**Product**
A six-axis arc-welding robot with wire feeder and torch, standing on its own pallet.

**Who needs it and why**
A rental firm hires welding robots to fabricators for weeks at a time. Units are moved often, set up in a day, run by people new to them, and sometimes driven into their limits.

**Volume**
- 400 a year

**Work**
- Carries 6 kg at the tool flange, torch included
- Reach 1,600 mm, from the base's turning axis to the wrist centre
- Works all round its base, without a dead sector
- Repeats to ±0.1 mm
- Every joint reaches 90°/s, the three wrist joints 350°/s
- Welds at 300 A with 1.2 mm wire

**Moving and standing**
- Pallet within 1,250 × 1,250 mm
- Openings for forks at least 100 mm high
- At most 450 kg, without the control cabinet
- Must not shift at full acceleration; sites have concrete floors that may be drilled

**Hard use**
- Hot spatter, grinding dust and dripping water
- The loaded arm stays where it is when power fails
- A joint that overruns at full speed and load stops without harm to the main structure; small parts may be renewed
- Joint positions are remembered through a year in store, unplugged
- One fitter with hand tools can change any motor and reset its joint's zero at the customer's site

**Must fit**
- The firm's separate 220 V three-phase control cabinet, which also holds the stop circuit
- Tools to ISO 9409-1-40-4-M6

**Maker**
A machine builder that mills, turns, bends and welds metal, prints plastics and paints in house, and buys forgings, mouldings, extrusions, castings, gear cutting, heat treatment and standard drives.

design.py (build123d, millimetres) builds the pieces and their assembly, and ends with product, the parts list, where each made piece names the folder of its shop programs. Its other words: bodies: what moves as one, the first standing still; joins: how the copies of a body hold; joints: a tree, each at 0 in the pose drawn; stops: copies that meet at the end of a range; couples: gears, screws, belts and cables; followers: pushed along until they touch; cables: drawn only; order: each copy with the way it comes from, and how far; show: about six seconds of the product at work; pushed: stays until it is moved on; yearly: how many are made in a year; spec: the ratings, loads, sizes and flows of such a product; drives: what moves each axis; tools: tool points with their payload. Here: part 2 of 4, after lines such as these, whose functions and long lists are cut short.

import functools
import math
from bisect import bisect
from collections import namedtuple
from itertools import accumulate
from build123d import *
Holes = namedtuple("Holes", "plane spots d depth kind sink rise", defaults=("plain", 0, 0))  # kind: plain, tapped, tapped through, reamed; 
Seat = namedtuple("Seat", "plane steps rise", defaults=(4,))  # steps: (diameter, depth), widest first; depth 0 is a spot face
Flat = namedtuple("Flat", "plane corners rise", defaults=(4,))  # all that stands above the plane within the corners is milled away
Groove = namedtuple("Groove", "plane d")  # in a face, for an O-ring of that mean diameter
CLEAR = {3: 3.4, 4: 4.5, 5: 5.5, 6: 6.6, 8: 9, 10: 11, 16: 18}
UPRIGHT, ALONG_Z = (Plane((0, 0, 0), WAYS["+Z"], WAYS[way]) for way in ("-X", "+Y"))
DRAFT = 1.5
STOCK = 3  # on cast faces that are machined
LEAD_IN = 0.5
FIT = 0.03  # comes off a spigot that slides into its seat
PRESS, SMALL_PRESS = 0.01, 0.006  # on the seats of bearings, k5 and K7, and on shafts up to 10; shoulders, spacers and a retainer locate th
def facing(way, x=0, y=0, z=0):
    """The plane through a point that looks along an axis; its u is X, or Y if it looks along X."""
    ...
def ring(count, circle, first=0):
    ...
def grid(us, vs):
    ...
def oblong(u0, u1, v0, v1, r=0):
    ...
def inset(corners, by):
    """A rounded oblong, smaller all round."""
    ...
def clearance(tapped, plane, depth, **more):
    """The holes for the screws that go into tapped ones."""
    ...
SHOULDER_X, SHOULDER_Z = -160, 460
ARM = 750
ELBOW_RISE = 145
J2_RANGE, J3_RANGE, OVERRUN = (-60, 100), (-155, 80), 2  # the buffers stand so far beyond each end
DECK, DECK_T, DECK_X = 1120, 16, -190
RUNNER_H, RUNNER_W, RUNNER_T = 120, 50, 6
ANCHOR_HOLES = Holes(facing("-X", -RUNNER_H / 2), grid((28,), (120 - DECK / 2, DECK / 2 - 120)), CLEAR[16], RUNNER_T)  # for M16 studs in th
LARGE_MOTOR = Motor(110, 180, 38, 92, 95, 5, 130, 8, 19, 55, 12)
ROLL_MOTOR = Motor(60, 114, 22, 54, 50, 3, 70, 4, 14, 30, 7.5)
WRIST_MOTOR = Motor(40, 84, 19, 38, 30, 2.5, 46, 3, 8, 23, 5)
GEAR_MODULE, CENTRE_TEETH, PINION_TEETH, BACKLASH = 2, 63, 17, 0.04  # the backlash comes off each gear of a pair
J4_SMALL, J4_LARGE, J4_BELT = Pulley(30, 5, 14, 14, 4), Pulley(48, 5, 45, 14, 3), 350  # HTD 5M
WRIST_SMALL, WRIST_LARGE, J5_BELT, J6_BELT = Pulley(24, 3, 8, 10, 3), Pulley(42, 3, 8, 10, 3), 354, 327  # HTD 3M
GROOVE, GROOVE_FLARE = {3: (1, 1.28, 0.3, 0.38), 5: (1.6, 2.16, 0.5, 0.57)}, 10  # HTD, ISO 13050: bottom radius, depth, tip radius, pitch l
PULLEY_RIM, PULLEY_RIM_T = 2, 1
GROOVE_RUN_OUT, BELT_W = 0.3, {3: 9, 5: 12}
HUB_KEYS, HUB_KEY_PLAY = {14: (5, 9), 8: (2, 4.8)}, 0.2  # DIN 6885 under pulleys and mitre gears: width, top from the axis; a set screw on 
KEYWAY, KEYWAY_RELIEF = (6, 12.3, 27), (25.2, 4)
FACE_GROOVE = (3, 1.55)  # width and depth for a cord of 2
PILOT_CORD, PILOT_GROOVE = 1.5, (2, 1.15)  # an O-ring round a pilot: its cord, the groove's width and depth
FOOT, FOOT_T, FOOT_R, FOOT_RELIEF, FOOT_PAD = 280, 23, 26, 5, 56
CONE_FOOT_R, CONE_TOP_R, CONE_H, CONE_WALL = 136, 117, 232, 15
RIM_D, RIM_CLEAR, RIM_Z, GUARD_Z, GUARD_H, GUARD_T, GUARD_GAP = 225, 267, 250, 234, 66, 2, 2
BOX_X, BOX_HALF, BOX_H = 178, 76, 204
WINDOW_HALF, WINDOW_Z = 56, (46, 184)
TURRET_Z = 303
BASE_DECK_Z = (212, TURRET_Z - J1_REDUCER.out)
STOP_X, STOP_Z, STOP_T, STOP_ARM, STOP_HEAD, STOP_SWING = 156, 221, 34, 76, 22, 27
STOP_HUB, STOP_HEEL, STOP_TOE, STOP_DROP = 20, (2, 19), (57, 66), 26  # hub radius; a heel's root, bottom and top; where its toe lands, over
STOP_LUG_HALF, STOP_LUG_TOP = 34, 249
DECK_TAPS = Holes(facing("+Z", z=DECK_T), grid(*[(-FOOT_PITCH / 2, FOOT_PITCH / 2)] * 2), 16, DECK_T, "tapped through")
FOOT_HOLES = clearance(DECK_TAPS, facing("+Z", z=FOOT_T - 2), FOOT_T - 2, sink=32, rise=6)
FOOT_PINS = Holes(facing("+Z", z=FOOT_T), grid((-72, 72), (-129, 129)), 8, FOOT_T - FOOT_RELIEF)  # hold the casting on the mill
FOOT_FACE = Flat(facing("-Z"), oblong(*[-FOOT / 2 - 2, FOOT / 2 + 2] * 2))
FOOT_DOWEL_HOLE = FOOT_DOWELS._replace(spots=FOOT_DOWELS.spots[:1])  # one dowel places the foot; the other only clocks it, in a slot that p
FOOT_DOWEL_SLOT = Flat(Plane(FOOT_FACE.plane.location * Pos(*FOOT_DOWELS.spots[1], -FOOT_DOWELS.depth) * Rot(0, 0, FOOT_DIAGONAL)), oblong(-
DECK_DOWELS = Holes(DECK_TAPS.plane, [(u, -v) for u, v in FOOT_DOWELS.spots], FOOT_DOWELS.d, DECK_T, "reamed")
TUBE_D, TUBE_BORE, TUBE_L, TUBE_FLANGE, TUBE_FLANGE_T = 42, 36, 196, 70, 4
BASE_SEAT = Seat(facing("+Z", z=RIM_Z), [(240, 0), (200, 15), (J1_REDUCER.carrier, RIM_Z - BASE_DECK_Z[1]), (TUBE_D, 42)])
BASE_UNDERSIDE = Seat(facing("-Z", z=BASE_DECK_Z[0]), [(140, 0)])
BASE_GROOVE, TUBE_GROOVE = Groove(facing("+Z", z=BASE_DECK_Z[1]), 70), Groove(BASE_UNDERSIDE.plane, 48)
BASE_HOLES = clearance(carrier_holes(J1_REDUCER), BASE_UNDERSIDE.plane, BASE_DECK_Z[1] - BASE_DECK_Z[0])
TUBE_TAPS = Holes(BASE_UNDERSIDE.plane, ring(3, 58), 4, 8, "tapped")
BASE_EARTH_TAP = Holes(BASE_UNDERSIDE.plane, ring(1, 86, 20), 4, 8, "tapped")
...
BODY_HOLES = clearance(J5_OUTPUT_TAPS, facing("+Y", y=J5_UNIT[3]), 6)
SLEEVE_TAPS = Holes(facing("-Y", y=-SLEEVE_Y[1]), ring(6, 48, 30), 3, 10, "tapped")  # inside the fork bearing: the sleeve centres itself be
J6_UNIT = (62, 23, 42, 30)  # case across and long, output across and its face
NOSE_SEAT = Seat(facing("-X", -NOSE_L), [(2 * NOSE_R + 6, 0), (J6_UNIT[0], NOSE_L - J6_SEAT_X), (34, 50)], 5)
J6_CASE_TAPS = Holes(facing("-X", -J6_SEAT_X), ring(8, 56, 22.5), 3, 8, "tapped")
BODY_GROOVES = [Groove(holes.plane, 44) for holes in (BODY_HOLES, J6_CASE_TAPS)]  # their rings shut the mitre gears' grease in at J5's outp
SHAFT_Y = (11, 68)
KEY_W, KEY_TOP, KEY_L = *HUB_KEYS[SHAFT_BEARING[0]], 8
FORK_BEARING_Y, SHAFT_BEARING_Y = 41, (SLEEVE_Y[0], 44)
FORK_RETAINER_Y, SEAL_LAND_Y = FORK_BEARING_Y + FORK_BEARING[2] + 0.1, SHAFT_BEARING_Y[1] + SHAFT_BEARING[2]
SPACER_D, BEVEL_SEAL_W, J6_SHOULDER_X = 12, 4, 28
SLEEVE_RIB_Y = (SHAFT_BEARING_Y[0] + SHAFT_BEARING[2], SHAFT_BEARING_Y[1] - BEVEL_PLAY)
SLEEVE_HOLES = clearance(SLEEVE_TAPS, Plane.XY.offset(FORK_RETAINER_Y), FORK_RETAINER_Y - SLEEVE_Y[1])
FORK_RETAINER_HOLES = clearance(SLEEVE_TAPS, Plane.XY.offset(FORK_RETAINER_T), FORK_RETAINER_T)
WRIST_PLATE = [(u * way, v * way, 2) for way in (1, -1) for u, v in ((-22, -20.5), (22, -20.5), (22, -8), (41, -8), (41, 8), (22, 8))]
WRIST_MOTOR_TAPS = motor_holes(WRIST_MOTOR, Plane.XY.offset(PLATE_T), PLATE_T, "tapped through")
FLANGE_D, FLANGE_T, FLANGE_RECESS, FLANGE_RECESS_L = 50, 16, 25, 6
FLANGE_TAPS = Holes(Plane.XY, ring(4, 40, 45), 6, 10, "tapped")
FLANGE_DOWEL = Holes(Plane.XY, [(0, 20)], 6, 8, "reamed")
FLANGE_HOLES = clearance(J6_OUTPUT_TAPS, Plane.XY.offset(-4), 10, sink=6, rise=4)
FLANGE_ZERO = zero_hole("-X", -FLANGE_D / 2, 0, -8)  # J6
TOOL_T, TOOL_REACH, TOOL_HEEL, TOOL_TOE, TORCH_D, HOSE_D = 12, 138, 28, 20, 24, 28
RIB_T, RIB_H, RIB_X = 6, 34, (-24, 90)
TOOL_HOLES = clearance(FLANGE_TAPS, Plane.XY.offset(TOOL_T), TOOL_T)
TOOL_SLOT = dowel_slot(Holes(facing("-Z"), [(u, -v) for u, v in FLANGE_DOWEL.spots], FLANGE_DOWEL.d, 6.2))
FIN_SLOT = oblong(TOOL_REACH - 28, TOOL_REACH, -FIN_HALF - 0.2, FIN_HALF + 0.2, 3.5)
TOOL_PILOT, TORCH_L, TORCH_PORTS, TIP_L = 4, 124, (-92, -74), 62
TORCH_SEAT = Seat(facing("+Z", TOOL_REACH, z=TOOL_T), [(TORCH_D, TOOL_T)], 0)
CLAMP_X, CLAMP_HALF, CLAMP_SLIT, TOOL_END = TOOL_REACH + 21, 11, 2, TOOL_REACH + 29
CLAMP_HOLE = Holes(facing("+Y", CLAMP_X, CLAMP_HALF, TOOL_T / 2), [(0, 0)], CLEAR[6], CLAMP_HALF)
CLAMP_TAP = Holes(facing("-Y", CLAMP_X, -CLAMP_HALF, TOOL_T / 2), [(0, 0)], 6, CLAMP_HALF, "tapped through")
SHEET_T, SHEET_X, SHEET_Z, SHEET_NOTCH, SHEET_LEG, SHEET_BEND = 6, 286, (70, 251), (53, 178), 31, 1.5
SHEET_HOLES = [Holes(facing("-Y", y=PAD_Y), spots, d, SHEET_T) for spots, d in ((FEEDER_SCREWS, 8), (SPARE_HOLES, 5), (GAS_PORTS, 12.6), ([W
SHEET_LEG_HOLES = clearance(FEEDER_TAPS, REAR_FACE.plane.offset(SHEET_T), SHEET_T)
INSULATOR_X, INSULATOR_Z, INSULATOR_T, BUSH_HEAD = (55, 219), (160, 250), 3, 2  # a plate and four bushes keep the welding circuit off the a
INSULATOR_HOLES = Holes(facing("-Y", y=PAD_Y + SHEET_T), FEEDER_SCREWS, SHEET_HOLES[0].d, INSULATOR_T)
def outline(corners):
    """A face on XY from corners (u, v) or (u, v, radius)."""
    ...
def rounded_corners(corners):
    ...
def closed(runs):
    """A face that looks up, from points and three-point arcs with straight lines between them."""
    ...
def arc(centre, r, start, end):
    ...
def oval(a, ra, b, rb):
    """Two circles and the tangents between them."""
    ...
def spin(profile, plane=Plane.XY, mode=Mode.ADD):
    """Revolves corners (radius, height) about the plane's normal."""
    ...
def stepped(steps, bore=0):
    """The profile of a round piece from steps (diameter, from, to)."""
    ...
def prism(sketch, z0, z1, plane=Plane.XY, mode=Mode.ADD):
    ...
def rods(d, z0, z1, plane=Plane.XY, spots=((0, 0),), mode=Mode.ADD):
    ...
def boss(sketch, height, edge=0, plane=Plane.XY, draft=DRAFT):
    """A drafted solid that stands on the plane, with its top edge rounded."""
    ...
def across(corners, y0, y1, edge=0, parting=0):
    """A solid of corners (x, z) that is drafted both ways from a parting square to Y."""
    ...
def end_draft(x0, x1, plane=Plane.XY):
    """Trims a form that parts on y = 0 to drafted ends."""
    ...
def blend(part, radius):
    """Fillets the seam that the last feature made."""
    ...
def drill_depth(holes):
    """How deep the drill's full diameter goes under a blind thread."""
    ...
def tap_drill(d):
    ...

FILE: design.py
def machine(*features):
    """Cuts faces, seats and holes."""
    for f in features:
        if isinstance(f, Flat):
            prism(f.corners, 0, f.rise, f.plane, Mode.SUBTRACT)
        elif isinstance(f, Groove):
            spin(oblong((f.d - FACE_GROOVE[0]) / 2, (f.d + FACE_GROOVE[0]) / 2, -FACE_GROOVE[1], 0), f.plane, Mode.SUBTRACT)
        elif isinstance(f, Seat):
            profile, top = [(0, f.rise)], f.rise
            for d, depth in f.steps:
                profile += [(d / 2 + LEAD_IN, top), (d / 2, top - LEAD_IN), (d / 2, -depth)] if depth else [(d / 2, top), (d / 2, 0)]
                top = -depth
            spin(profile + [(0, top)], f.plane, Mode.SUBTRACT)
        else:
            profile = [(0, f.rise), (f.sink / 2, f.rise), (f.sink / 2, 0), (f.d / 2, 0)] if f.sink else [(0, f.rise), (f.d / 2, f.rise)]
            profile.append((f.d / 2, -f.depth))
            if f.kind == "tapped":
                r = tap_drill(f.d) / 2
                profile += [(r, -f.depth), (r, -drill_depth(f)), (0, -drill_depth(f) - r * math.tan(math.radians(20)))]
            else:
                profile.append((0, -f.depth))
            tool = Solid.revolve(Plane.XZ.location * outline(profile), 360, Axis.Z)
            add([f.plane.location * Pos(u, v) * tool for u, v in f.spots], mode=Mode.SUBTRACT)


def bent(path, t, inside=1):
    """The section of a bent sheet, t thick to the left of the path, with inside radii of so many t."""
    points, right, left = [Vector(*p) for p in path], [], []
    for k, p in enumerate(points):
        ways = [(b - a).normalized() for a, b in zip(points, points[1:])][max(k - 1, 0) : k + 1]
        q, turn = p + sum((Vector(-w.Y, w.X) * t for w in ways), Vector()), ways[0].cross(ways[-1]).Z
        right.append((p.X, p.Y, t * (inside + 1 if turn > 0.5 else inside if turn < -0.5 else 0)))
        left.append((q.X, q.Y, t * (inside if turn > 0.5 else inside + 1 if turn < -0.5 else 0)))
    return outline(right + left[::-1])


def flank(module, teeth, backlash):
    """An involute flank of 20 degrees from root to tip, as (radius, angle from the tooth's middle)."""
    pitch = module * teeth / 2
    base, root = pitch * math.cos(math.radians(20)), pitch - 1.25 * module
    involute = lambda r: math.tan(a := math.acos(min(base / r, 1))) - a
    half = (math.pi * module / 2 - backlash) / (2 * pitch) + involute(pitch)
    start = max(base, root + 0.01)
    return [(r, half - involute(r)) for r in [root] + [start + (pitch + module - start) * (k / 4) ** 1.5 for k in range(base < root, 5)]]


def gear_outline(module, teeth):
    side = flank(module, teeth, BACKLASH)
    tooth = [(r, -a) for r, a in side] + side[::-1]
    return outline([(r * math.cos(a + 2 * math.pi * k / teeth), r * math.sin(a + 2 * math.pi * k / teeth)) for k in range(teeth) for r, a in tooth])


# ---------------------------------------------------------------- Lofted bodies


def section(x, y0, y1, z0, z1, n, mid, slope, side):
    """The outline across X at x: y0 to y1 wide at height mid, z0 to z1 high. n: 2 an ellipse, 3 full, 6 nearly square; (above, below) if they differ. Both halves lean in from mid by slope, the draft."""
    y, half, edges = (y0 + y1) / 2, (y1 - y0) / 2, []
    for high, power in zip((z1 - mid, z0 - mid), n if isinstance(n, tuple) else (n, n)):
        if abs(high) < 1e-6:
            edges.append(Edge.make_line((x, y1, mid), (x, y0, mid)))
            continue
        lean = min(slope * abs(high), 0.6 * half)
        turns = [k * math.pi / 400 for k in range(401)]
        rise = [abs(math.sin(t)) ** (2 / power) if 0 < k < 400 else 0 for k, t in enumerate(turns)]
        fine = [Vector(x, y + (half - lean * r) * math.copysign(abs(math.cos(t)) ** (2 / power), math.cos(t)), mid + high * r) for t, r in zip(turns, rise)]
        run = [0, *accumulate((b - a).length for a, b in zip(fine, fine[1:]))]
        spots = [(bisect(run, s := run[-1] * k / 12) - 1, s) for k in range(1, 12)]
        points = [fine[0], *(fine[i] + (fine[i + 1] - fine[i]) * ((s - run[i]) / (run[i + 1] - run[i])) for i, s in spots), fine[-1]]
        ways = [Vector(0, -lean, way * high).normalized() * (run[-1] / 12) for way in (1, -1)]
        edges.append(Edge.make_spline(points, ways, parameters=list(range(13)), scale=False))
    return Wire([edges[side < 0], Edge.make_line((x, y0, mid), (x, y1, mid))] if side else edges)


def rounded(s, depth, how):
    """Rows that close the end s over depth: a "dome", a barrel about "y" or "z" (which narrows at its tip, for draft), or "flat" with an edge of that radius."""
    x, y0, y1, z0, z1, n, mid = s
    y, out = (y0 + y1) / 2, []
    for f in (0.12, 0.2, 0.3, 0.4, 0.5, 0.6, 0.7, 0.8, 0.87, 0.93, 0.97, 0.99, 1):
        fy, fz = {"dome": (f, f), "y": (1, f), "z": (f, 1 - (1 - f) ** 4 * 1.3), "flat": (1, 1)}[how]
        edge = abs(depth) * (1 - f) * (how == "flat")
        out.append((x + depth * (1 - math.sqrt(1 - f * f)), y + (y0 - y) * fy + edge, y + (y1 - y) * fy - edge, mid + (z0 - mid) * fz + edge, mid + (z1 - mid) * fz - edge, n, mid))
    return out


def even(rows):
    """Rows at even steps, on curves that pass through the given ones and never overshoot them: a loft through uneven sections bulges."""
    flat = [(*r[:5], *(r[5] if isinstance(r[5], tuple) else (r[5], r[5])), r[6]) for r in rows]
    steps = [math.hypot(b[0] - a[0], max(abs(v - u) for u, v in zip(a[1:5], b[1:5]))) for a, b in zip(flat, flat[1:])]
    rates = [[(v - u) / h for u, v in zip(a, b)] for a, b, h in zip(flat, flat[1:], steps)]
    slopes = [rates[0], *([2 * p * q / (p + q) if p * q > 0 else 0 for p, q in zip(a, b)] for a, b in zip(rates, rates[1:])), rates[-1]]
    out, count = [], min(max(round(sum(steps) / 15), 20), 40)
    for i in range(count):
        s, k = i * sum(steps) / (count - 1), 0
        while k < len(steps) - 1 and s > steps[k]:
            s, k = s - steps[k], k + 1
        t, h = s / steps[k], steps[k]
        r = [(1 + 2 * t) * (1 - t) ** 2 * a + t * (1 - t) ** 2 * h * p + t * t * (3 - 2 * t) * b + t * t * (t - 1) * h * q for a, b, p, q in zip(flat[k], flat[k + 1], slopes[k], slopes[k + 1])]
        out.append((*r[:5], (r[5], r[6]), r[7]))
    return out


def laid(rows, wall, start, end, past):
    rows = [(*r[:5], r[5] if len(r) > 5 else 2.5, r[6] if len(r) > 6 else (r[3] + r[4]) / 2) for r in rows]
    if wall:
        slope = lambda k, i: (rows[min(k + 1, len(rows) - 1)][i] - rows[max(k - 1, 0)][i]) / (rows[min(k + 1, len(rows) - 1)][0] - rows[max(k - 1, 0)][0])
        rows = [(r[0], *(r[i] + wall * math.hypot(1, slope(k, i)) * (1 if i % 2 else -1) for i in range(1, 5)), *r[5:]) for k, r in enumerate(rows)]
    for way, how in ((1, start), (-1, end)):
        first, rest = (rows[0], rows[1:]) if way > 0 else (rows[-1], rows[-2::-1])
        first = (first[0] + way * (wall if how else -past * bool(wall)), *first[1:])
        rows = ((rounded(first, way * max(how[0] - wall, 1), how[1]) if how else [first]) + rest)[::way]
    return even(rows)


def body(rows, wall=0.0, start=None, end=None, side=0, past=1.0, draft=1.5, at=Plane.XY):
    """A smooth solid along X through rows (x, y0, y1, z0, z1, n, mid); n and mid may be left off; mid = z0 (a flat bottom) is for solid bodies with square or dome ends only.
    start, end: (depth, "dome", "y", "z" or "flat") closes that end inside the first or last x, round or with an edge radius, and the next row lies further in than depth; None cuts it square and leaves it open.
    With wall: the room inside, which runs past an open end. side: 1 or -1 gives only what lies above or below mid; a room then reaches 1 past it, so that a half shell is the one less the other. at: where X, Y and Z lie."""
    rows = [(*r[:6], r[6] - side * bool(wall)) for r in laid(rows, wall, start, end, past)]
    near = [(rows[max(k - 1, 0)], rows[min(k + 1, len(rows) - 1)]) for k in range(len(rows))]
    steep = [min(math.hypot(1, max(abs(b[1] - a[1]), abs(b[2] - a[2])) / (b[0] - a[0])), 4) for a, b in near]
    return Solid.make_loft([at * section(*r, math.tan(math.radians(draft)) * s, side) for r, s in zip(rows, steep)])


# ---------------------------------------------------------------- Castings: outer form with its stock, cored room, machined piece


def side_ribs(half_width, reach, cone):
    """A section through the pedestal's two ribs, whose flanks blend into a cone of that radius."""
    side = [(half_width, reach, 9), (*ring(1, 2 * cone + 1, 75)[0], 14), (*ring(1, 2 * cone - 3, 66)[0], 0)]
    side += [(u, -v, r) for u, v, r in side[::-1]]
    return outline(side + [(-u, -v, r) for u, v, r in side])


@functools.cache
def pedestal_form():
    half = FOOT / 2
    with BuildPart() as form:
        add(boss(oblong(-half, half, -half, half, FOOT_R), FOOT_T - FOOT_RELIEF, 0, Plane.XY.offset(FOOT_RELIEF)))
        spin([(0, FOOT_T - 2), (CONE_FOOT_R - 2, FOOT_T - 2), (CONE_TOP_R, CONE_H), (CONE_TOP_R - 1, RIM_Z + STOCK), (0, RIM_Z + STOCK)])
        blend(form, 5)
        add(boss(oblong(50, BOX_X + STOCK + 2.5, -BOX_HALF - 2, BOX_HALF + 2, 9), BOX_H - FOOT_RELIEF, 4, Plane.XY.offset(FOOT_RELIEF), 1.1))
        blend(form, 3)
        loft([Pos(0, 0, z) * side_ribs(*sizes) for z, *sizes in ((FOOT_T - 1, 23, half - 1, CONE_FOOT_R - 2), (CONE_H - 2, 18, 126, CONE_TOP_R))])
        add(boss(oblong(100, STOP_X + STOCK, -STOP_LUG_HALF, STOP_LUG_HALF, 3), STOP_LUG_TOP - BOX_H + 5, 0, Plane.XY.offset(BOX_H - 5)))  # lug for the stop
        for u, v in grid(*[(FOOT_PAD / 2 - half, half - FOOT_PAD / 2)] * 2):
            add(boss(oblong(*[-FOOT_PAD / 2, FOOT_PAD / 2] * 2, FOOT_R), FOOT_RELIEF + STOCK, 0, facing("-Z", u, v, FOOT_RELIEF)))
        seat = BASE_SEAT.steps[1][0] / 2 - STOCK
        spin([(0, STOCK - BASE_SEAT.steps[1][1]), (seat - 0.6, STOCK - BASE_SEAT.steps[1][1], 4), (seat, 2 * STOCK), (0, 2 * STOCK)], BASE_SEAT.plane, Mode.SUBTRACT)
    return form.part


def pedestal_room(prints=10):
    with BuildPart() as room:
        spin([(0, -prints), (CONE_FOOT_R - CONE_WALL - 4, -prints), (CONE_FOOT_R - CONE_WALL - 1, FOOT_RELIEF), (CONE_TOP_R - CONE_WALL + 2, BASE_DECK_Z[0] - STOCK, 12), (0, BASE_DECK_Z[0] - STOCK)])
        prism(oblong(-WINDOW_HALF, WINDOW_HALF, *WINDOW_Z, 10), 0, BOX_X + prints, facing("+X"))
    return room.part


def make_pedestal():
    with BuildPart() as pedestal:
        add(pedestal_form())
        add(pedestal_room(), mode=Mode.SUBTRACT)
        machine(FOOT_FACE, BASE_UNDERSIDE, BASE_SEAT, BASE_GROOVE, TUBE_GROOVE, BOX_FACE, MARK_FLAT, MARK_SLOT, STOP_FACE)
        spin([(RIM_D / 2, GUARD_Z), (RIM_CLEAR / 2, GUARD_Z), (RIM_CLEAR / 2, RIM_Z), (RIM_D / 2 - LEAD_IN, RIM_Z), (RIM_D / 2, RIM_Z - LEAD_IN)], mode=Mode.SUBTRACT)
        machine(FOOT_HOLES, FOOT_PINS, FOOT_DOWEL_HOLE, FOOT_DOWEL_SLOT, BASE_HOLES, TUBE_TAPS, BASE_EARTH_TAP, PANEL_TAPS, MARK_TAPS, STOP_SOCKET, STOP_TAP, *GUARD_TAPS)
        machine(DRAIN_SUMP, *DRAIN_PORT)
    return pedestal.part


@functools.cache
def turret_form():
    under, near, far = TURRET_Z - STOCK, J2_MOTOR_Y - STOCK, J2_SEAT_Y + STOCK
    with BuildPart() as form:
        spin([(0, under - 5), (DISC_R, under - 5), (DISC_R, DISC_TOP, 12), (0, DISC_TOP + 10)])
        end_draft(under - 2, BLOCK_TOP, UPRIGHT)
        add(body(NECK_ROWS, at=ALONG_Z))
        blend(form, 5)
        spin([(0, near), (BARREL_R - 1, near, 12), (BARREL_R, 0), (BARREL_R - 1.5, far), (0, far)], facing("+Y", SHOULDER_X, 0, SHOULDER_Z))
        add(across(oblong(-BLOCK_HALF - 2, BLOCK_HALF + 2, under - 3, BLOCK_TOP + STOCK + 3, 6), *BLOCK_Y, 5))
        add(across([(DOG_X[0], DOG_Z, 5), (DOG_X[1], DOG_Z, 5), (DOG_X[1] + 6, 308, 8), (-100, 314, 5), (-100, 385, 5), (-205, 385, 5), (DOG_X[0] - 1, 338, 8)], -DOG_HALF, DOG_HALF, 3))  # the dog that meets J1's stop
        rear, low = SHOULDER_X + J2_BUFFER_R, SHOULDER_Z - J2_BUFFER_R
        for post in (oblong(rear - J2_POST, rear + J2_POST, DISC_TOP - 10, BLOCK_TOP + STOCK + 1, 6), oblong(SHOULDER_X + J2_BUFFER_BACK - STOCK - 1, -76, low - J2_POST, low + J2_POST - 1, 6)):
            add(boss(post, J2_BUFFER_Y + J2_POST - 1, 2, facing("-Y")).mirror(Plane.XZ))
        spin([(0, 2), (53, 2, 6), (54, 21), (63, 21, 3), (64, 26), (72, 26, 3), (73, far + 1), (0, far + 1)], facing("+Y", SHOULDER_X, 0, SHOULDER_Z), Mode.SUBTRACT)
    return form.part


def turret_room(prints=10):
    """The gear case of J1."""
    roof = BLOCK_TOP - 22
    with BuildPart() as room:
        spin([(0, TURRET_Z - prints), (70, TURRET_Z - prints), (70, GEAR_ROOF, 4), (GEAR_CORE / 2, GEAR_ROOF), (GEAR_CORE / 2, roof, 6), (0, roof)])
        end_draft(TURRET_Z - prints + 0.5, BLOCK_TOP, UPRIGHT)
        add(boss(oblong(-36, 36, J1_MOTOR_Y - 44, J1_MOTOR_Y + 34, 16), roof - GEAR_Z - 14, 6, Plane.XY.offset(GEAR_Z + 14)))
        rods(50, GEAR_Z - 3, GEAR_Z + 20, spots=[(0, J1_MOTOR_Y)])
    return room.part


def make_turret():
    with BuildPart() as turret:
        add(turret_form())
        add(turret_room(), mode=Mode.SUBTRACT)
        machine(J1_SEAT, GEAR_SEAT, J1_MOTOR_FACE, J1_MOTOR_SEAT, TUBE_SEAT, J2_MOTOR_SEAT, J2_SEAT, J2_BUFFER_BAY, JUNCTION_FACE)
        machine(J1_CASE_TAPS, J1_MOTOR_TAPS, J2_MOTOR_TAPS, J2_CASE_TAPS, JUNCTION_TAPS, TUBE_CAP_TAPS, TURRET_EARTH_TAP, *J2_BUFFER_TAPS, *TURRET_ZEROS)
        machine(*[hole for port in TURRET_PORTS for hole in port])
    return turret.part


def j2_lugs():
    """Each is drawn where it meets its buffer, and turned back to J2's zero. The forward one reaches out ahead of the arm; last comes its web to the hub."""
    top, tip, near, far = BLOCK_TOP + J2_BUFFER_H - SHOULDER_Z, J2_BUFFER_BACK - J2_BUFFER_H, J2_BUFFER_R - J2_LUG_HALF, J2_BUFFER_R + J2_LUG_HALF
    ahead = [(tip, -near), (tip, -far), (tip - J2_LUG_T, -far), (-124, -74), (-92, -60), (-45, -near)]
    web = [(-18, -80), (-18, -126), (-40, -130), (-96, -86), (-64, -52)]
    lugs = [(oblong(near, far, top, top + J2_LUG_T), J2_RANGE[0] - OVERRUN), (ahead, J2_RANGE[1] + OVERRUN), (web, J2_RANGE[1] + OVERRUN)]
    return [[(p.X, p.Y, 5) for p in (Vector(x, z).rotate(Axis.Z, -angle) for x, z, *_ in corners)] for corners, angle in lugs]


@functools.cache
def lower_arm_form():
    with BuildPart() as form:
        add(body(ARM_ROWS, at=ALONG_Z))
        for z, r, (inner, outer), edge in ((0, SHOULDER_HUB_R, SHOULDER_HUB_Y, 20), (ARM, ELBOW_HUB_R, ELBOW_HUB_Y, 9)):
            spin([(0, inner - STOCK), (r - 1, inner - STOCK), (r, ARM_PARTING), (r - 2, outer, edge), (0, outer)], facing("+Y", z=z))
            blend(form, 3)
        pad = closed([arc((0, 0), J3_STOP_R[1] + 2, *J3_STOP_PAD), [(14, -54)], [(0, -57)], [(-30, -48)], [(-44, -38)]])
        add(boss(pad, 24, 0, facing("-Y", y=ELBOW_HUB_Y[0] - STOCK + 24, z=ARM)))
        add([boss(inset(HARNESS_CLAMP, -1), 6 + STOCK, 0, face.plane.offset(-6)) for face in HARNESS_PADS])
        add(boss(Pos(*ARM_EARTH_TAP.spots[0]) * Face(Wire.make_circle(EARTH_BOSS / 2)), 6 + STOCK, 0, ARM_EARTH_TAP.plane.offset(-6)))
        *lugs, web = j2_lugs()
        add([across(lug, J2_BUFFER_Y - J2_BUFFER_D / 2, ARM_PARTING + 8, 2, ARM_PARTING) for lug in lugs])
        add(across(web, SHOULDER_HUB_Y[0] + 4, ARM_PARTING + 5, 2, ARM_PARTING))
    return form.part


def arm_window(z, top, more=0):
    w, l = ARM_WINDOW
    rims = [facing("+Y", y=y, z=z).location * outline(inset(oblong(-w / 2, w / 2, -l / 2, l / 2, 18), (y - ARM_PARTING) * math.tan(math.radians(DRAFT)) - more)) for y in (ARM_PARTING + 2, top)]
    return Solid.make_loft([rim.outer_wire() for rim in rims], ruled=True)


def arm_windows(top):
    """The windows and the recesses for both rings of screws."""
    with BuildPart() as windows:
        add([arm_window(z, top) for z in ARM_WINDOWS])
        for recess in (SHOULDER_RECESS, ELBOW_RECESS):
            wide, high = recess.steps[0][0] / 2 + 5, top - recess.plane.origin.Y
            spin([(0, STOCK), (wide, STOCK, 3), (wide - high / 45, high), (0, high)], recess.plane)
    return windows.part


def lower_arm_room(top=180):
    rows = [(ARM_ROOM[0], *ARM_ROWS[1][1:]), *ARM_ROWS[2:-2], (ARM_ROOM[1], *ARM_ROWS[-2][1:])]
    with BuildPart() as room:
        add(body(rows, ARM_WALL, start=(14, "flat"), end=(14, "flat"), at=ALONG_Z))
        add(arm_windows(top))
    return room.part


def make_lower_arm():
    with BuildPart() as arm:
        add(lower_arm_form())
        add(lower_arm_room(), mode=Mode.SUBTRACT)
        for recess in (SHOULDER_RECESS, ELBOW_RECESS):
            spin(oblong(PORT_BOSS / 2, recess.steps[0][0] / 2, 0, recess.rise), recess.plane, Mode.SUBTRACT)
        machine(SHOULDER_SEAT, HUB_FLAT, ELBOW_SEAT, SHOULDER_GROOVE, ELBOW_GROOVE, SHOULDER_HOLES, ELBOW_HOLES, *ARM_PORTS, *HARNESS_PADS, *HARNESS_TAPS)
        machine(J3_STOP_TAPS, J3_STOP_DOWELS[0], ARM_EARTH_TAP, *ARM_ZEROS)
    return arm.part


@functools.cache
def elbow_housing_form():
    near, far = J3_MOTOR_Y - 6, J3_SEAT_Y + STOCK
    with BuildPart() as form:
        add(body(ELBOW_ROWS, at=facing("-Y")))
        end_draft(ELBOW_FRONT - STOCK + 0.1, ELBOW_REAR + STOCK - 0.1)
        spin([(0, near), (ELBOW_R - 3, near, 10), (ELBOW_R, 0), (ELBOW_R - 1, far), (0, far)], facing("+Y"))
        add(across([(-74, 0, 14), (ELBOW_REAR - 3, 0, 14), (ELBOW_REAR - 3, 110, 14), (-81, 110, 14)], near + 2, far - 2, 10))  # neck
        add(boss(oblong(PAD_X - 2, ELBOW_REAR + STOCK + 2, PAD_Z[0] - 2, PAD_Z[1] + 2, 5), -PAD_Y, 2, facing("-Y")))  # pad for the feeder
        inner, (outer, _) = ([(*ring(1, 2 * r, back - LUG_ANGLE)[0], 4) for back in (1.5, 22)] for r in LUG_R)
        lug = [*inner, *((ELBOW_REAR + STOCK + 1, -r, 4) for r in (LUG_R[0], LUG_R[1] + 6)), (outer[0], -LUG_R[1] - 6, 4), outer]
        add(boss(lug, LUG_Y, 2, facing("+Y")))
        high = ELBOW_PAD.plane.origin.Y
        add(boss(inset(HARNESS_CLAMP, -3), high + STOCK, 0, ELBOW_PAD.plane.offset(-high)))
        add(boss(Pos(*ELBOW_EARTH_TAP.spots[0]) * Face(Wire.make_circle(EARTH_BOSS / 2)), 30 + STOCK, 0, ELBOW_PAD.plane.offset(-30)))
        add(across(oblong(-20, 12, -96, -50, 12), -38, 8, 4))  # boss for the drain plug
        blend(form, 3)
    return form.part


def belt_room(less=0):
    (z0, r0), (z1, r1) = BELT_ROOM
    return oval((0, z0), r0 - less, (0, z1), r1 - less)


def elbow_housing_room(prints=10):
    with BuildPart() as room:
        spin(stepped([(J4_UNIT[1] - 2 * STOCK, ELBOW_FRONT - prints, J4_SEAT_X - STOCK), (48, J4_SEAT_X - STOCK, ELBOW_REAR)]), facing("+X", z=ELBOW_RISE))
        prism(belt_room(STOCK), BELT_ROOM_X + STOCK, ELBOW_REAR + prints, facing("+X"))
        end_draft(ELBOW_FRONT - prints + 0.5, ELBOW_REAR + prints - 0.5)
        spin([(0, J3_MOTOR_Y + 20), (42, J3_MOTOR_Y + 20, 6), (46, J3_SEAT_Y - 13), (52, J3_SEAT_Y - 9), (53, J3_SEAT_Y + STOCK), (53 - prints / 30, J3_SEAT_Y + prints), (0, J3_SEAT_Y + prints)], facing("+Y"))
        add(across([(-64, 10, 10), (-20, 10, 10), (-20, 68, 10), (-64, 68, 10)], -28, 6, 5))  # hollow of the neck
    return room.part

def make_elbow_housing():
    with BuildPart() as elbow:
        add(elbow_housing_form())
        add(elbow_housing_room(), mode=Mode.SUBTRACT)
        machine(J3_SEAT, J3_MOTOR_SEAT, J4_SEAT, REAR_FACE, LUG_FACE, ELBOW_PAD)
        prism(belt_room(), BELT_ROOM_X, ELBOW_REAR, facing("+X"), Mode.SUBTRACT)
        machine(J3_CASE_TAPS, J3_MOTOR_TAPS, J4_HOLES, J4_PLATE_TAPS, CUP_TAPS, FEEDER_TAPS, ELBOW_PAD_TAPS, ELBOW_EARTH_TAP, *ELBOW_ZEROS)
        machine(*[hole for port in ELBOW_PORTS for hole in port], ELBOW_VENT)
    return elbow.part


def cup_form(flange, cup, length, edge):
    with BuildPart() as form:
        add(boss(flange, CUP_FLANGE_T + STOCK / 2, 0, Plane.XY.offset(-STOCK / 2)))
        add(boss(cup, length, edge))
        blend(form, 2)
    return form.part


def cup_room(cup, length, edge):
    return boss(inset(cup, CUP_WALL), length + STOCK + 1 - CUP_WALL, edge - CUP_WALL, Plane.XY.offset(-STOCK - 1))


def junction_hood_form():
    return cup_form(HOOD_FLANGE, HOOD, HOOD_L, HOOD_EDGE)


def junction_hood_room():
    with BuildPart() as room:
        add(cup_room(HOOD, HOOD_L, HOOD_EDGE))
        spin([(0, -8), (11, -8), (7, -4), (6.5, HOOD_EARTH_TAP.rise), (0, HOOD_EARTH_TAP.rise)], HOOD_EARTH_TAP.plane, Mode.SUBTRACT)
    return room.part


def make_junction_hood():
    with BuildPart() as hood:
        add(junction_hood_form())
        add(junction_hood_room(), mode=Mode.SUBTRACT)
        machine(HOOD_FACE, HOOD_HOLES, HOOD_EARTH_TAP)
    return hood.part


def cup_flange():
    spot, d = CUP_RELIEF
    return (outline(CUP_FLANGE) - Pos(*spot) * Face(Wire.make_circle(d / 2))).face()


def rear_cover_form():
    return cup_form(cup_flange(), CUP, CUP_L + 1, CUP_EDGE)


def rear_cover_room():
    with BuildPart() as room:
        add(cup_room(CUP, CUP_L + 1, CUP_EDGE))
        for gland in CUP_GLANDS:
            spin([(0, -gland.depth), (gland.d / 2 + 3, -gland.depth), (gland.d / 2 + 7, -2), (0, -2)], gland.plane, Mode.SUBTRACT)
    return room.part


def make_rear_cover():
    with BuildPart() as cover:
        add(rear_cover_form())
        add(rear_cover_room(), mode=Mode.SUBTRACT)
        machine(CUP_FACE, CUP_HOLES, *CUP_GLANDS)
    return cover.part


def forearm_profile(stock):
    """The outside from the elbow to the wrist, as (radius, distance forward)."""
    rear, front = (-x for x in FOREARM_X)
    return [(0, rear - 2 * stock), (CONE_R, rear - 2 * stock), (CONE_R, -CONE_X[0], 24), (FOREARM_R, -CONE_X[1], 24), (FOREARM_R, front - COLLAR_T - stock - 1, 3), (COLLAR_R, front - COLLAR_T - stock), (COLLAR_R, front + 4 + 2 * stock), (0, front + 4 + 2 * stock)]


@functools.cache
def forearm_form():
    with BuildPart() as form:
        spin(forearm_profile(STOCK), facing("-X"))
        end_draft(FOREARM_X[1] - 4 - STOCK, FOREARM_X[0] + STOCK + 0.5)
    return form.part


def forearm_room(prints=15):
    r, (rear, front) = FOREARM_R - FOREARM_WALL, (-x for x in FOREARM_X)
    with BuildPart() as room:
        spin([(0, rear - prints), (CONE_BORE / 2, rear - prints), (CONE_BORE / 2, 130, 10), (r, -CONE_X[1] - 2, 20), (r, front + prints), (0, front + prints)], facing("-X"))
        end_draft(0.5 - front - prints, prints - rear - 0.5)
    return room.part


def make_forearm():
    with BuildPart() as forearm:
        add(forearm_form())
        add(forearm_room(), mode=Mode.SUBTRACT)
        r = (COLLAR_SPIGOT - FIT) / 2
        spin([(0, 4), (r - LEAD_IN, 4), (r, 4 - LEAD_IN), (r, 0), (COLLAR_R + 1, 0), (COLLAR_R + 1, 12), (0, 12)], COLLAR_HOLES.plane, Mode.SUBTRACT)
        spin(oblong(COLLAR_LAND / 2, COLLAR_R + 1, -COLLAR_T - 8, -COLLAR_T), COLLAR_HOLES.plane, Mode.SUBTRACT)  # face for the screws' heads
        machine(CONE_SEAT, CONE_HOLES, COLLAR_HOLES, COLLAR_DOWEL, FOREARM_ZERO)
        machine(*[pocket._replace(plane=Plane(Rot(360 * k / CONE_PAIRS, 0, 0) * pocket.plane.location)) for k in range(CONE_PAIRS) for pocket in CONE_POCKETS])
    return forearm.part


def cheek(less=0, nose=0, tail=0):
    """The side of the wrist housing and of its covers; the nose may be drawn in further, the tail less."""
    r, high, back, corner = WRIST_NOSE_R - less - nose, WRIST_HIGH - less, WRIST_BACK - less + tail, max(14 - less, 4)
    slope = math.atan2(high, WRIST_KNEE) - math.asin(r / math.hypot(high, WRIST_KNEE))
    front = arc((0, 0), r, 90 + math.degrees(slope), 270 - math.degrees(slope))
    return closed([front, *rounded_corners([tuple(front[2]), (WRIST_KNEE, -high, 200), (back, -high, corner), (back, high, corner), (WRIST_KNEE, high, 200), tuple(front[0])])[1:-1]])


@functools.cache
def wrist_housing_form():
    with BuildPart() as form:
        add([boss(cheek(-1.5), WRIST_HALF + STOCK, 0, facing(way)) for way in SIDES])
        add(body(WRIST_NECK_ROWS, at=facing("-Y")))
        blend(form, 2)
        spin([(0, WRIST_L - COLLAR_T - 14), (COLLAR_R, WRIST_L - COLLAR_T, 3), (COLLAR_R, WRIST_L + 2 * STOCK), (0, WRIST_L + 2 * STOCK)], facing("+X"))
        blend(form, 4)
        end_draft(-2 * WRIST_NOSE_R, WRIST_L + STOCK)
    return form.part


def wrist_housing_room(prints=10):
    """The fork's gap, and the motors' bay with the way for their leads."""
    with BuildPart() as room:
        add(across(oblong(-WRIST_NOSE_R - prints, FORK_X + 1, -WRIST_HIGH - prints, WRIST_HIGH + prints), -FORK_HALF, FORK_HALF, 5))
        add([boss(BAY, WRIST_HALF + prints, 0, facing(way), 1.1) for way in SIDES])
        r, face = NECK_BORE / 2, COUPLER_X + STOCK
        spin([(0, 140), (r, 140), (r, WRIST_BACK - 4, 8), (39, WRIST_BACK + 10, 8), (39, COUPLER_X - 16, 4), (r, COUPLER_X - 13, 3), (r, face, 2), (37, face + 1, 3), (37, WRIST_L + prints), (0, WRIST_L + prints)], facing("+X"))
        end_draft(-WRIST_L, WRIST_L + prints - 0.5)
    return room.part


def make_wrist_housing():
    with BuildPart() as wrist:
        add(wrist_housing_form())
        add(wrist_housing_room(), mode=Mode.SUBTRACT)
        machine(*CHEEK_FACES, *PLATE_LEDGES, J5_SEAT, FORK_SEAT, COLLAR_SEAT)
        machine(*PLATE_TAPS, *COVER_TAPS, COUPLER_TAPS, WRIST_EARTH_TAP, J5_CASE_TAPS, COLLAR_TAPS, COLLAR_SLOT, HOUSING_ZERO)
    return wrist.part


@functools.cache
def belt_cover_form():
    with BuildPart() as form:
        loft([Pos(0, 0, z) * cheek(*drawn_in) for z, *drawn_in in COVER_SKIN], ruled=True)
    return form.part


def belt_cover_room():
    with BuildPart() as room:
        loft([Pos(0, 0, z) * cheek(*drawn_in) for z, *drawn_in in COVER_ROOM], ruled=True)
        for corners in COVER_BOSSES:
            prism(corners, -2 * STOCK, COVER_H, mode=Mode.SUBTRACT)
    return room.part


def make_belt_cover():
    with BuildPart() as cover:
        add(belt_cover_form())
        add(belt_cover_room(), mode=Mode.SUBTRACT)
        machine(COVER_FACE, COVER_HOLES, PEEP_HOLES, CLIP_TAPS)
    return cover.part


@functools.cache
def wrist_body_form():
    half = BODY_HALF + STOCK
    with BuildPart() as form:
        spin([(0, -half), (BODY_R - 1, -half), (BODY_R, 0), (BODY_R - 1, half), (0, half)], facing("+Y"))
        rods(2 * NOSE_R, 0, NOSE_L + 2 * STOCK, UPRIGHT)
        blend(form, 2.5)
        end_draft(-NOSE_L - STOCK, 2 * BODY_R)
    return form.part


def wrist_body_room(prints=10):
    with BuildPart() as room:
        spin([(0, 16), (17, 16, 4), (18, -BODY_HALF - STOCK), (18 - prints / 30, -BODY_HALF - prints), (0, -BODY_HALF - prints)], facing("+Y"))
        spin([(0, 30), (33, 30, 3), (34, BODY_HALF + STOCK), (34 - prints / 30, BODY_HALF + prints), (0, BODY_HALF + prints)], facing("+Y"))
        rods(28, 0, NOSE_L + prints, UPRIGHT)
        end_draft(-NOSE_L - prints + 0.5, 2 * BODY_R)
    return room.part


def make_wrist_body():
    with BuildPart() as wrist:
        add(wrist_body_form())
        add(wrist_body_room(), mode=Mode.SUBTRACT)
        machine(BODY_OUTPUT_SEAT, BODY_SLEEVE_SEAT, NOSE_SEAT, *BODY_GROOVES, BODY_HOLES, SLEEVE_TAPS, J6_CASE_TAPS, *BODY_ZEROS)
        machine(*[hole for port in BODY_PORTS for hole in port])
    return wrist.part


# ---------------------------------------------------------------- Plate, section and sheet


def make_deck():
    with BuildPart() as deck:
        prism(oblong(DECK_X - DECK / 2, DECK_X + DECK / 2, -DECK / 2, DECK / 2, 2), 0, DECK_T)
        machine(DECK_TAPS, DECK_DOWELS)
    return deck.part


def make_runner():
    h, t = RUNNER_H / 2, RUNNER_T
    with BuildPart() as runner:
        prism([(-h, 0), (h, 0), (h, RUNNER_W), (h - t, RUNNER_W), (h - t, t), (t - h, t), (t - h, RUNNER_W), (-h, RUNNER_W)], -DECK / 2, DECK / 2)
        machine(ANCHOR_HOLES)
    return runner.part


def make_guard_ring():
    with BuildPart() as guard:
        spin(oblong(GUARD_R, GUARD_R + GUARD_T, GUARD_Z, GUARD_Z + GUARD_H))
        prism(oblong(0, RIM_D, 0, GUARD_GAP), GUARD_Z, GUARD_Z + GUARD_H, mode=Mode.SUBTRACT)  # an open seam lets the screws draw it onto the rim
        machine(*[clearance(tap, tap.plane, 1, rise=GUARD_T + 1) for tap in GUARD_TAPS])
    return guard.part


def make_connector_panel():
    with BuildPart() as panel:
        prism(oblong(-PANEL_HALF, PANEL_HALF, *PANEL_Z, 6), 0, PANEL_T)
        prism(PLUG_CUT, 0, PANEL_T, mode=Mode.SUBTRACT)
        machine(PANEL_HOLES, PLUG_TAPS, RETAINER_TAPS, EARTH_TAP, STANDOFF_HOLES)
    return panel.part


def make_panel_gasket():
    with BuildPart() as gasket:
        prism(oblong(-PANEL_HALF, PANEL_HALF, *PANEL_Z, 6), 0, GASKET_T)
        prism(oblong(-WINDOW_HALF, WINDOW_HALF, *WINDOW_Z, 10), 0, GASKET_T, mode=Mode.SUBTRACT)
        machine(PANEL_HOLES)
    return gasket.part


def make_cup_gasket(flange, cup, holes):
    with BuildPart() as gasket:
        prism(flange, 0, GASKET_T)
        prism(inset(cup, CUP_WALL), 0, GASKET_T, mode=Mode.SUBTRACT)
        machine(holes)
    return gasket.part


def make_cover_gasket():
    with BuildPart() as gasket:
        prism(cheek(), 0, GASKET_T)
        prism(cheek(COVER_WALL) - [outline(corners) for corners in COVER_BOSSES], 0, GASKET_T, mode=Mode.SUBTRACT)
        machine(COVER_HOLES)
    return gasket.part


def make_cell_retainer():
    with BuildPart() as retainer:
        prism(bent(RETAINER_PATH, RETAINER_T), -RETAINER_W / 2, RETAINER_W / 2, Plane.XZ)
        prism(bent([(-u, v) for u, v in RETAINER_TAB] + RETAINER_TAB[::-1], RETAINER_T), -RETAINER_TAB_HALF, RETAINER_TAB_HALF, Plane.YZ)
        rods(CLEAR[4] + 0.5, 0, RETAINER_T, spots=grid((-RETAINER_SCREW, RETAINER_SCREW), (0,)), mode=Mode.SUBTRACT)
    return retainer.part


def make_tube_cap():
    with BuildPart() as cap:
        prism(TUBE_CAP, 0, TUBE_CAP_H)
        machine(TUBE_CAP_ROOM, TUBE_CAP_HOLES, *TRUNK_HOLES)
    return cap.part


def make_pad(shape, t=PAD_T):
    with BuildPart() as pad:
        prism(shape, 0, t)
    return pad.part


def make_junction_plate():
    with BuildPart() as plate:
        prism(JUNCTION_PLATE, 0, BRACKET_T, JUNCTION_FACE.plane)
        prism(JUNCTION_CUT, 0, BRACKET_T, JUNCTION_FACE.plane, Mode.SUBTRACT)
        machine(JUNCTION_HOLES, ENTRY_TAPS, BLOCK_TAPS, HOOD_TAPS, BOX_EARTH_TAP)
    return plate.part


def make_feeder_panel():
    (z0, z1), (notch_x, notch_z), side = SHEET_Z, SHEET_NOTCH, facing("-Y", y=PAD_Y)
    with BuildPart() as panel:
        prism([(notch_x - 20, z0), (SHEET_X, z0, 3), (SHEET_X, z1, 3), (notch_x, z1, 3), (notch_x, notch_z, 5), (notch_x - 20, notch_z)], -SHEET_T, 0, side)
        prism(bent([(ELBOW_REAR, PAD_Y + SHEET_LEG), (ELBOW_REAR, PAD_Y), (notch_x - 20, PAD_Y)], SHEET_T, SHEET_BEND), z0, notch_z)
        machine(SHEET_LEG_HOLES, *SHEET_HOLES)
    return panel.part


def make_feeder_insulator():
    with BuildPart() as plate:
        prism(oblong(*INSULATOR_X, *INSULATOR_Z), -INSULATOR_T, 0, INSULATOR_HOLES.plane)
        machine(INSULATOR_HOLES)
    return plate.part


def slot(u, v, d, travel, along=(1, 0)):
    return oval((u - along[0] * travel, v - along[1] * travel), d / 2, (u + along[0] * travel, v + along[1] * travel), d / 2)


def make_j4_motor_plate():
    with BuildPart() as plate:
        prism(J4_PLATE, 0, J4_PLATE_T)
        rods(ROLL_MOTOR.pilot + 0.6, 0, J4_PLATE_T, mode=Mode.SUBTRACT)
        for u, v in J4_PLATE_SLOTS:
            prism(slot(u, v, CLEAR[4], 1.5, (0, 1)), 0, J4_PLATE_T, mode=Mode.SUBTRACT)
        machine(J4_MOTOR_TAPS)
    return plate.part


def make_wrist_motor_plate():
    with BuildPart() as plate:
        prism(WRIST_PLATE, 0, PLATE_T)
        rods(WRIST_MOTOR.pilot + 0.6, 0, PLATE_T, mode=Mode.SUBTRACT)
        for u in (-PLATE_SLOT, PLATE_SLOT):
            prism(slot(u, 0, CLEAR[4], 1.5), 0, PLATE_T, mode=Mode.SUBTRACT)
        machine(WRIST_MOTOR_TAPS)
    return plate.part


def make_battery_board():
    with BuildPart() as board:
        prism(oblong(-BOARD_L / 2, BOARD_L / 2, -BOARD_W / 2, BOARD_W / 2), 0, BOARD_T)
        rods(BOARD_HOLE, 0, BOARD_T, spots=ring(2, BOARD_PITCH), mode=Mode.SUBTRACT)
    return board.part


def make_tool_rib():
    with BuildPart() as rib:
        prism([(RIB_X[0], 0), (RIB_X[1], 0), (RIB_X[1], 6, 2), (30, RIB_H - 6, 150), (RIB_X[0], RIB_H, 3)], 0, RIB_T)
    return rib.part


# ---------------------------------------------------------------- Milled and turned pieces


def stop_outline():
    """A lever that the turret's dog swings aside until a toe stands on the pedestal. Lying over, it still stands high enough to be thrown back.
    A heel bears the drive's peak torque elastically. In a crash it bends and takes up 700 J while the head still bars the dog, against 275 J at full speed and reach; the lever is then renewed."""
    (low, high), (near, far) = STOP_HEEL, STOP_TOE
    toe = [Vector(*p).rotate(Axis.Z, STOP_SWING) for p in ((near, -STOP_DROP), (far, -STOP_DROP), (far + 1, 8 - STOP_DROP))]
    side = [(STOP_HUB, -STOP_HUB, 16), (STOP_HUB, low, 6.5), (50, low + 5, 20), *((p.X, p.Y, r) for p, r in zip(toe, (2, 2, 6))), (44, high, 40), (STOP_HEAD / 2, high, 6.5), (STOP_HEAD / 2, STOP_ARM, 7)]
    return outline(side + [(-c[0], *c[1:]) for c in side[::-1]])


def make_j1_stop():
    with BuildPart() as stop:
        prism(stop_outline(), 0, STOP_T)
        machine(STOP_BORE)
    return stop.part


def j3_stop_outline():
    """A piece of a ring, whose ends are square to the buffers."""
    inner, outer = (J3_BUFFER_ANGLE - math.degrees(math.asin(J3_BUFFER_BACK / r)) for r in J3_STOP_R)
    return closed([arc((0, 0), J3_STOP_R[1], -outer, outer), arc((0, 0), J3_STOP_R[0], inner, -inner)])


def make_j3_stop():
    with BuildPart() as stop:
        prism(j3_stop_outline(), 0, J3_STOP_T)
        machine(J3_STOP_HOLES, J3_STOP_DOWELS[1], *J3_BUFFER_TAPS)
    return stop.part


def tool_outline():
    side = [(0, -TOOL_HEEL), (TOOL_REACH + 12, -TOOL_TOE, 3), (TOOL_REACH + 12, -CLAMP_HALF, 3.5), (TOOL_END, -CLAMP_HALF, 2)]
    return closed([arc((0, 0), TOOL_HEEL, 90, 270), *rounded_corners(side + [(c[0], -c[1], *c[2:]) for c in side[::-1]])[1:-1]])


def make_tool_bracket():
    with BuildPart() as bracket:
        prism(tool_outline(), 0, TOOL_T)
        r = (FLANGE_RECESS - FIT) / 2
        spin([(0, 0), (r, 0), (r, LEAD_IN - TOOL_PILOT), (r - LEAD_IN, -TOOL_PILOT), (0, -TOOL_PILOT)])
        machine(TOOL_HOLES, TOOL_SLOT, TORCH_SEAT, CLAMP_HOLE, CLAMP_TAP)
        prism(FIN_SLOT, 0, TOOL_T, mode=Mode.SUBTRACT)
        prism(oblong(TOOL_REACH, TOOL_END, -CLAMP_SLIT / 2, CLAMP_SLIT / 2), 0, TOOL_T, mode=Mode.SUBTRACT)
    return bracket.part


def broken(profile, by=LEAD_IN):
    """A turned profile with its outside corners chamfered."""
    points, out = [Vector(*p) for p in profile], []
    for k, p in enumerate(points):
        a, b = points[k - 1] - p, points[(k + 1) % len(points)] - p
        sharp = p.X > 0 and b.cross(a).Z > 0 and min(a.length, b.length) > 2.9 * by
        out += [p + a.normalized() * by, p + b.normalized() * by] if sharp else [p]
    return [(p.X, p.Y) for p in out]


def pulley_d(pulley):
    return pulley.teeth * pulley.pitch / math.pi - 2 * GROOVE[pulley.pitch][3]


def pulley_outline(pulley):
    """Each groove has a round bottom and two flared flanks that run into rounded tips."""
    (bottom, depth, tip, _), r = GROOVE[pulley.pitch], pulley_d(pulley) / 2
    centre, along, square = Vector(r - depth + bottom, 0), Vector(1, 0).rotate(Axis.Z, GROOVE_FLARE), Vector(0, 1).rotate(Axis.Z, GROOVE_FLARE)
    foot = centre + square * (bottom + tip)
    corner = foot + along * (math.sqrt((r - tip) ** 2 - foot.dot(square) ** 2) - foot.dot(along))
    land = math.degrees(math.atan2(corner.Y, corner.X))
    rounding = arc(corner, tip, GROOVE_FLARE - 90, land)
    pitch = [[Vector(p.X, -p.Y) for p in rounding[::-1]], arc(centre, bottom, 270 - GROOVE_FLARE, 90 + GROOVE_FLARE), rounding, arc((0, 0), r, land, 360 / pulley.teeth - land)]
    return closed([[p.rotate(Axis.Z, 360 * k / pulley.teeth) for p in run] for k in range(pulley.teeth) for run in pitch])


def pulley_profile(pulley):
    top = PULLEY_RIM_T + pulley.width
    profile = stepped([(pulley_d(pulley) + 2 * PULLEY_RIM, 0, PULLEY_RIM_T), (pulley_d(pulley), PULLEY_RIM_T, top)], pulley.bore)
    if pulley == J4_LARGE:
        profile[-1:] = [(J4_WEB_BORE / 2, top), (J4_WEB_BORE / 2, J4_WEB_Z), (pulley.bore / 2, J4_WEB_Z)]
    return broken(profile, 0.3)


def hub_keyway(bore):
    width, top = HUB_KEYS[bore]
    return oblong(0, top + HUB_KEY_PLAY, -width / 2, width / 2)


def hub_key(bore):
    width, top = HUB_KEYS[bore]
    return oblong(0, top, 0.01 - width / 2, width / 2 - 0.01)


def pulley_tap(pulley):
    return Holes(facing("+X", pulley_d(pulley) / 2, z=PULLEY_RIM_T + pulley.width / 2), [(0, 0)], pulley.screw, (pulley_d(pulley) - pulley.bore) / 2 + 1, "tapped through")


def make_pulley(pulley):
    with BuildPart() as part:
        spin(pulley_profile(pulley))
        prism(Face(Wire.make_circle(pulley_d(pulley)), [pulley_outline(pulley).outer_wire()]), PULLEY_RIM_T + GROOVE_RUN_OUT, PULLEY_RIM_T + pulley.width, mode=Mode.SUBTRACT)
        if pulley == J4_LARGE:
            machine(J4_WEB_HOLES)
        else:
            prism(hub_keyway(pulley.bore), 0, PULLEY_RIM_T + pulley.width, mode=Mode.SUBTRACT)
            machine(pulley_tap(pulley))
    return part.part


def pulley_shaft(steps):
    """A wrist shaft whose last step is the hardened and ground land of a seal; a cone opens the lip, and the pulley's seat follows."""
    land, end = stepped(steps)[-2]
    pulley = stepped([(WRIST_SMALL.bore - 0.01, end, SHAFT_Y[1])])
    return broken(stepped(steps), 0.3)[:-3] + [(land, end - 1.2), (land - LEAD_IN, end), pulley[1]] + broken(pulley)[-3:]


def pilot_groove(d, z):
    width, depth = PILOT_GROOVE
    return oblong(d / 2 - depth, d / 2, z - width / 2, z + width / 2)

SLEEVE_RING, INPUT_RING = (SLEEVE_PILOT, sum(SLEEVE_Y[:2]) / 2), (J5_RECESS, (J5_RECESS_Y + J5_UNIT[5]) / 2)  # O-rings: the bore that each seals, and where
GUIDE_TUBE = broken(stepped([(TUBE_FLANGE, -TUBE_FLANGE_T, 0), (TUBE_D - FIT, 0, TUBE_L)], TUBE_BORE), 1)
LINER = broken(stepped([(LINER_FLANGE, -TUBE_FLANGE_T, 0), (LINER_D, 0, LINER_L)], LINER_BORE))
GEAR_HUB = (GEAR_ROOF - GEAR_Z, GEAR_ROOF - GEAR_Z + GEAR_BEARING[2])
CENTRE_GEAR = broken(
    stepped([(GEAR_MODULE * (CENTRE_TEETH + 2), 0, GEAR_W), (GEAR_BEARING[0] + 5, GEAR_W, GEAR_HUB[0]), (GEAR_BEARING[0] + PRESS, *GEAR_HUB)])[1:-1]
    + stepped([(GEAR_BORE, 0, 10.5), (TUBE_D + 2, 10.5, GEAR_HUB[1])])[-2:0:-1]
)
PINION = broken(
    [(PINION_TIP / 2, 0), (PINION_TIP / 2, PINION_NECK[1]), (PINION_D / 2 - 0.15, PINION_NECK[1] + 2.55), (PINION_D / 2, PINION_NECK[1] + 3), (PINION_D / 2, PINION_L)]  # a cone opens the seal's lip
    + stepped([(11, 0, 7), (0, 7, PINION_L - PINION_BORE_L), (LARGE_MOTOR.shaft, PINION_L - PINION_BORE_L, PINION_L)])[-2:0:-1],
    0.3,
)
SLEEVE = broken(
    stepped([(SLEEVE_PILOT - FIT, *SLEEVE_Y[:2]), (SLEEVE_FLANGE, SLEEVE_Y[1], FORK_BEARING_Y), (FORK_BEARING[0] + PRESS, FORK_BEARING_Y, FORK_RETAINER_Y), (SLEEVE_HUB, FORK_RETAINER_Y, SLEEVE_Y[2])])[1:-1]
    + stepped([(SHAFT_BEARING[1], SLEEVE_Y[0], SLEEVE_RIB_Y[0]), (19, *SLEEVE_RIB_Y), (SHAFT_BEARING[1], SLEEVE_RIB_Y[1], SLEEVE_Y[2])])[-2:0:-1],
    0.3,
)
BEVEL_SHAFT = pulley_shaft([(SHAFT_BEARING[0] - 0.01, SHAFT_Y[0], SHAFT_BEARING_Y[0]), (SHAFT_BEARING[0] + SMALL_PRESS, SHAFT_BEARING_Y[0], SEAL_LAND_Y), (SPACER_D, SEAL_LAND_Y, PULLEY_Y)])
J5_INPUT_SHAFT = pulley_shaft([(PILOT_BEARING[0] + SMALL_PRESS, PILOT_BEARING_Y, INPUT_COLLAR_Y), (INPUT_COLLAR, INPUT_COLLAR_Y, INPUT_BEARING_Y), (INPUT_BEARING[0] + SMALL_PRESS, INPUT_BEARING_Y, PULLEY_Y)])
J5_INPUT_HOUSING = broken(
    stepped([(INPUT_HUB, INPUT_BEARING_Y, J5_RECESS_Y), (J5_RECESS - FIT, J5_RECESS_Y, J5_UNIT[5])])[1:-1]
    + stepped([(INPUT_BEARING[1], INPUT_BEARING_Y, INPUT_BEARING_Y + INPUT_BEARING[2]), (INPUT_SEAL[1], INPUT_BEARING_Y + INPUT_BEARING[2], J5_UNIT[5])])[-2:0:-1],
    0.3,
)
BEARING_SPACER, MITRE_SPACER = (stepped([(SPACER_D, 0, length)], 8.2) for length in (SHAFT_BEARING_Y[1] - SHAFT_BEARING_Y[0] - SHAFT_BEARING[2], J6_SHOULDER_X - SLEEVE_Y[0]))
TOOL_FLANGE = broken([(0, 2 - FLANGE_T), (J6_UNIT[2] / 2, 2 - FLANGE_T), (J6_UNIT[2] / 2, -FLANGE_T), (FLANGE_D / 2, -FLANGE_T), (FLANGE_D / 2, 0), (FLANGE_RECESS / 2, 0), (FLANGE_RECESS / 2, -FLANGE_RECESS_L), (0, -FLANGE_RECESS_L)])


def make_guide_tube():
    with BuildPart() as tube:
        spin(GUIDE_TUBE)
        machine(TUBE_HOLES)
    return tube.part


def make_j4_liner():
    with BuildPart() as liner:
        spin(LINER)
        machine(TUBE_HOLES)
    return liner.part


def make_centre_gear():
    with BuildPart() as gear:
        spin(CENTRE_GEAR)
        prism(Face(Wire.make_circle(DISC_R), [gear_outline(GEAR_MODULE, CENTRE_TEETH).outer_wire()]), 0, GEAR_W, mode=Mode.SUBTRACT)
        machine(GEAR_HOLES)
    return gear.part


def make_j1_pinion():
    with BuildPart() as pinion:
        spin(PINION)
        spin(oblong(PINION_NECK[0] / 2, PINION_D, PINION_W, PINION_NECK[1]), mode=Mode.SUBTRACT)  # where the hob runs out
        rods(KEYWAY_RELIEF[0], -KEYWAY_RELIEF[1], 0, Plane.XY.offset(PINION_L - KEYWAY[2]), mode=Mode.SUBTRACT)  # where the keyway's tool runs out
        rods(CLEAR[6], 0, PINION_L, mode=Mode.SUBTRACT)
        prism(Face(Wire.make_circle(PINION_D), [gear_outline(GEAR_MODULE, PINION_TEETH).outer_wire()]), 0, PINION_W, mode=Mode.SUBTRACT)
        prism(oblong(0, KEYWAY[1], -KEYWAY[0] / 2, KEYWAY[0] / 2), PINION_L - KEYWAY[2], PINION_L, mode=Mode.SUBTRACT)
    return pinion.part


def make_bevel_sleeve():
    with BuildPart() as sleeve:
        spin(SLEEVE)
        spin(pilot_groove(*SLEEVE_RING), mode=Mode.SUBTRACT)
        machine(SLEEVE_HOLES)
    return sleeve.part


def make_fork_retainer():
    with BuildPart() as retainer:
        spin(stepped([(SLEEVE_FLANGE, 0, FORK_RETAINER_T)], SLEEVE_HUB + 1))
        machine(FORK_RETAINER_HOLES)
    return retainer.part


def make_j5_input_housing():
    with BuildPart() as housing:
        spin(J5_INPUT_HOUSING)
        spin(pilot_groove(*INPUT_RING), mode=Mode.SUBTRACT)
        machine(J5_INPUT_HOLES)
    return housing.part


def key_outline():
    return slot(0, 0, KEY_W, (KEY_L - KEY_W) / 2, (0, 1))


def make_keyed_shaft(profile, seats):
    with BuildPart() as shaft:
        spin(profile)
        for seat in seats:
            prism(key_outline(), 0, KEY_W, seat, Mode.SUBTRACT)
    return shaft.part


def make_spacer(profile):
    with BuildPart() as spacer:
        spin(profile)
    return spacer.part


def make_tool_flange():
    with BuildPart() as flange:
        spin(TOOL_FLANGE)
        machine(FLANGE_TAPS, FLANGE_DOWEL, FLANGE_HOLES, FLANGE_ZERO)
    return flange.part


# ---------------------------------------------------------------- Bought parts, to their outer sizes


def motor_sockets(motor):
    """Where the power and the encoder plug end, on the motor's +Y side; the wrist motors have flying leads."""
    if motor == WRIST_MOTOR:
        return [(6.5, motor.side / 2 + 5, motor.body * share) for share in (0.43, 0.66)]
    if motor == ROLL_MOTOR:
        return [(0, motor.side / 2 + 5, motor.body * share) for share in (0.43, 0.66)]
    return [(0, motor.side / 2 + 26, motor.body - 24), (0, motor.cap_d / 2 + 20, motor.body + motor.cap / 2)]
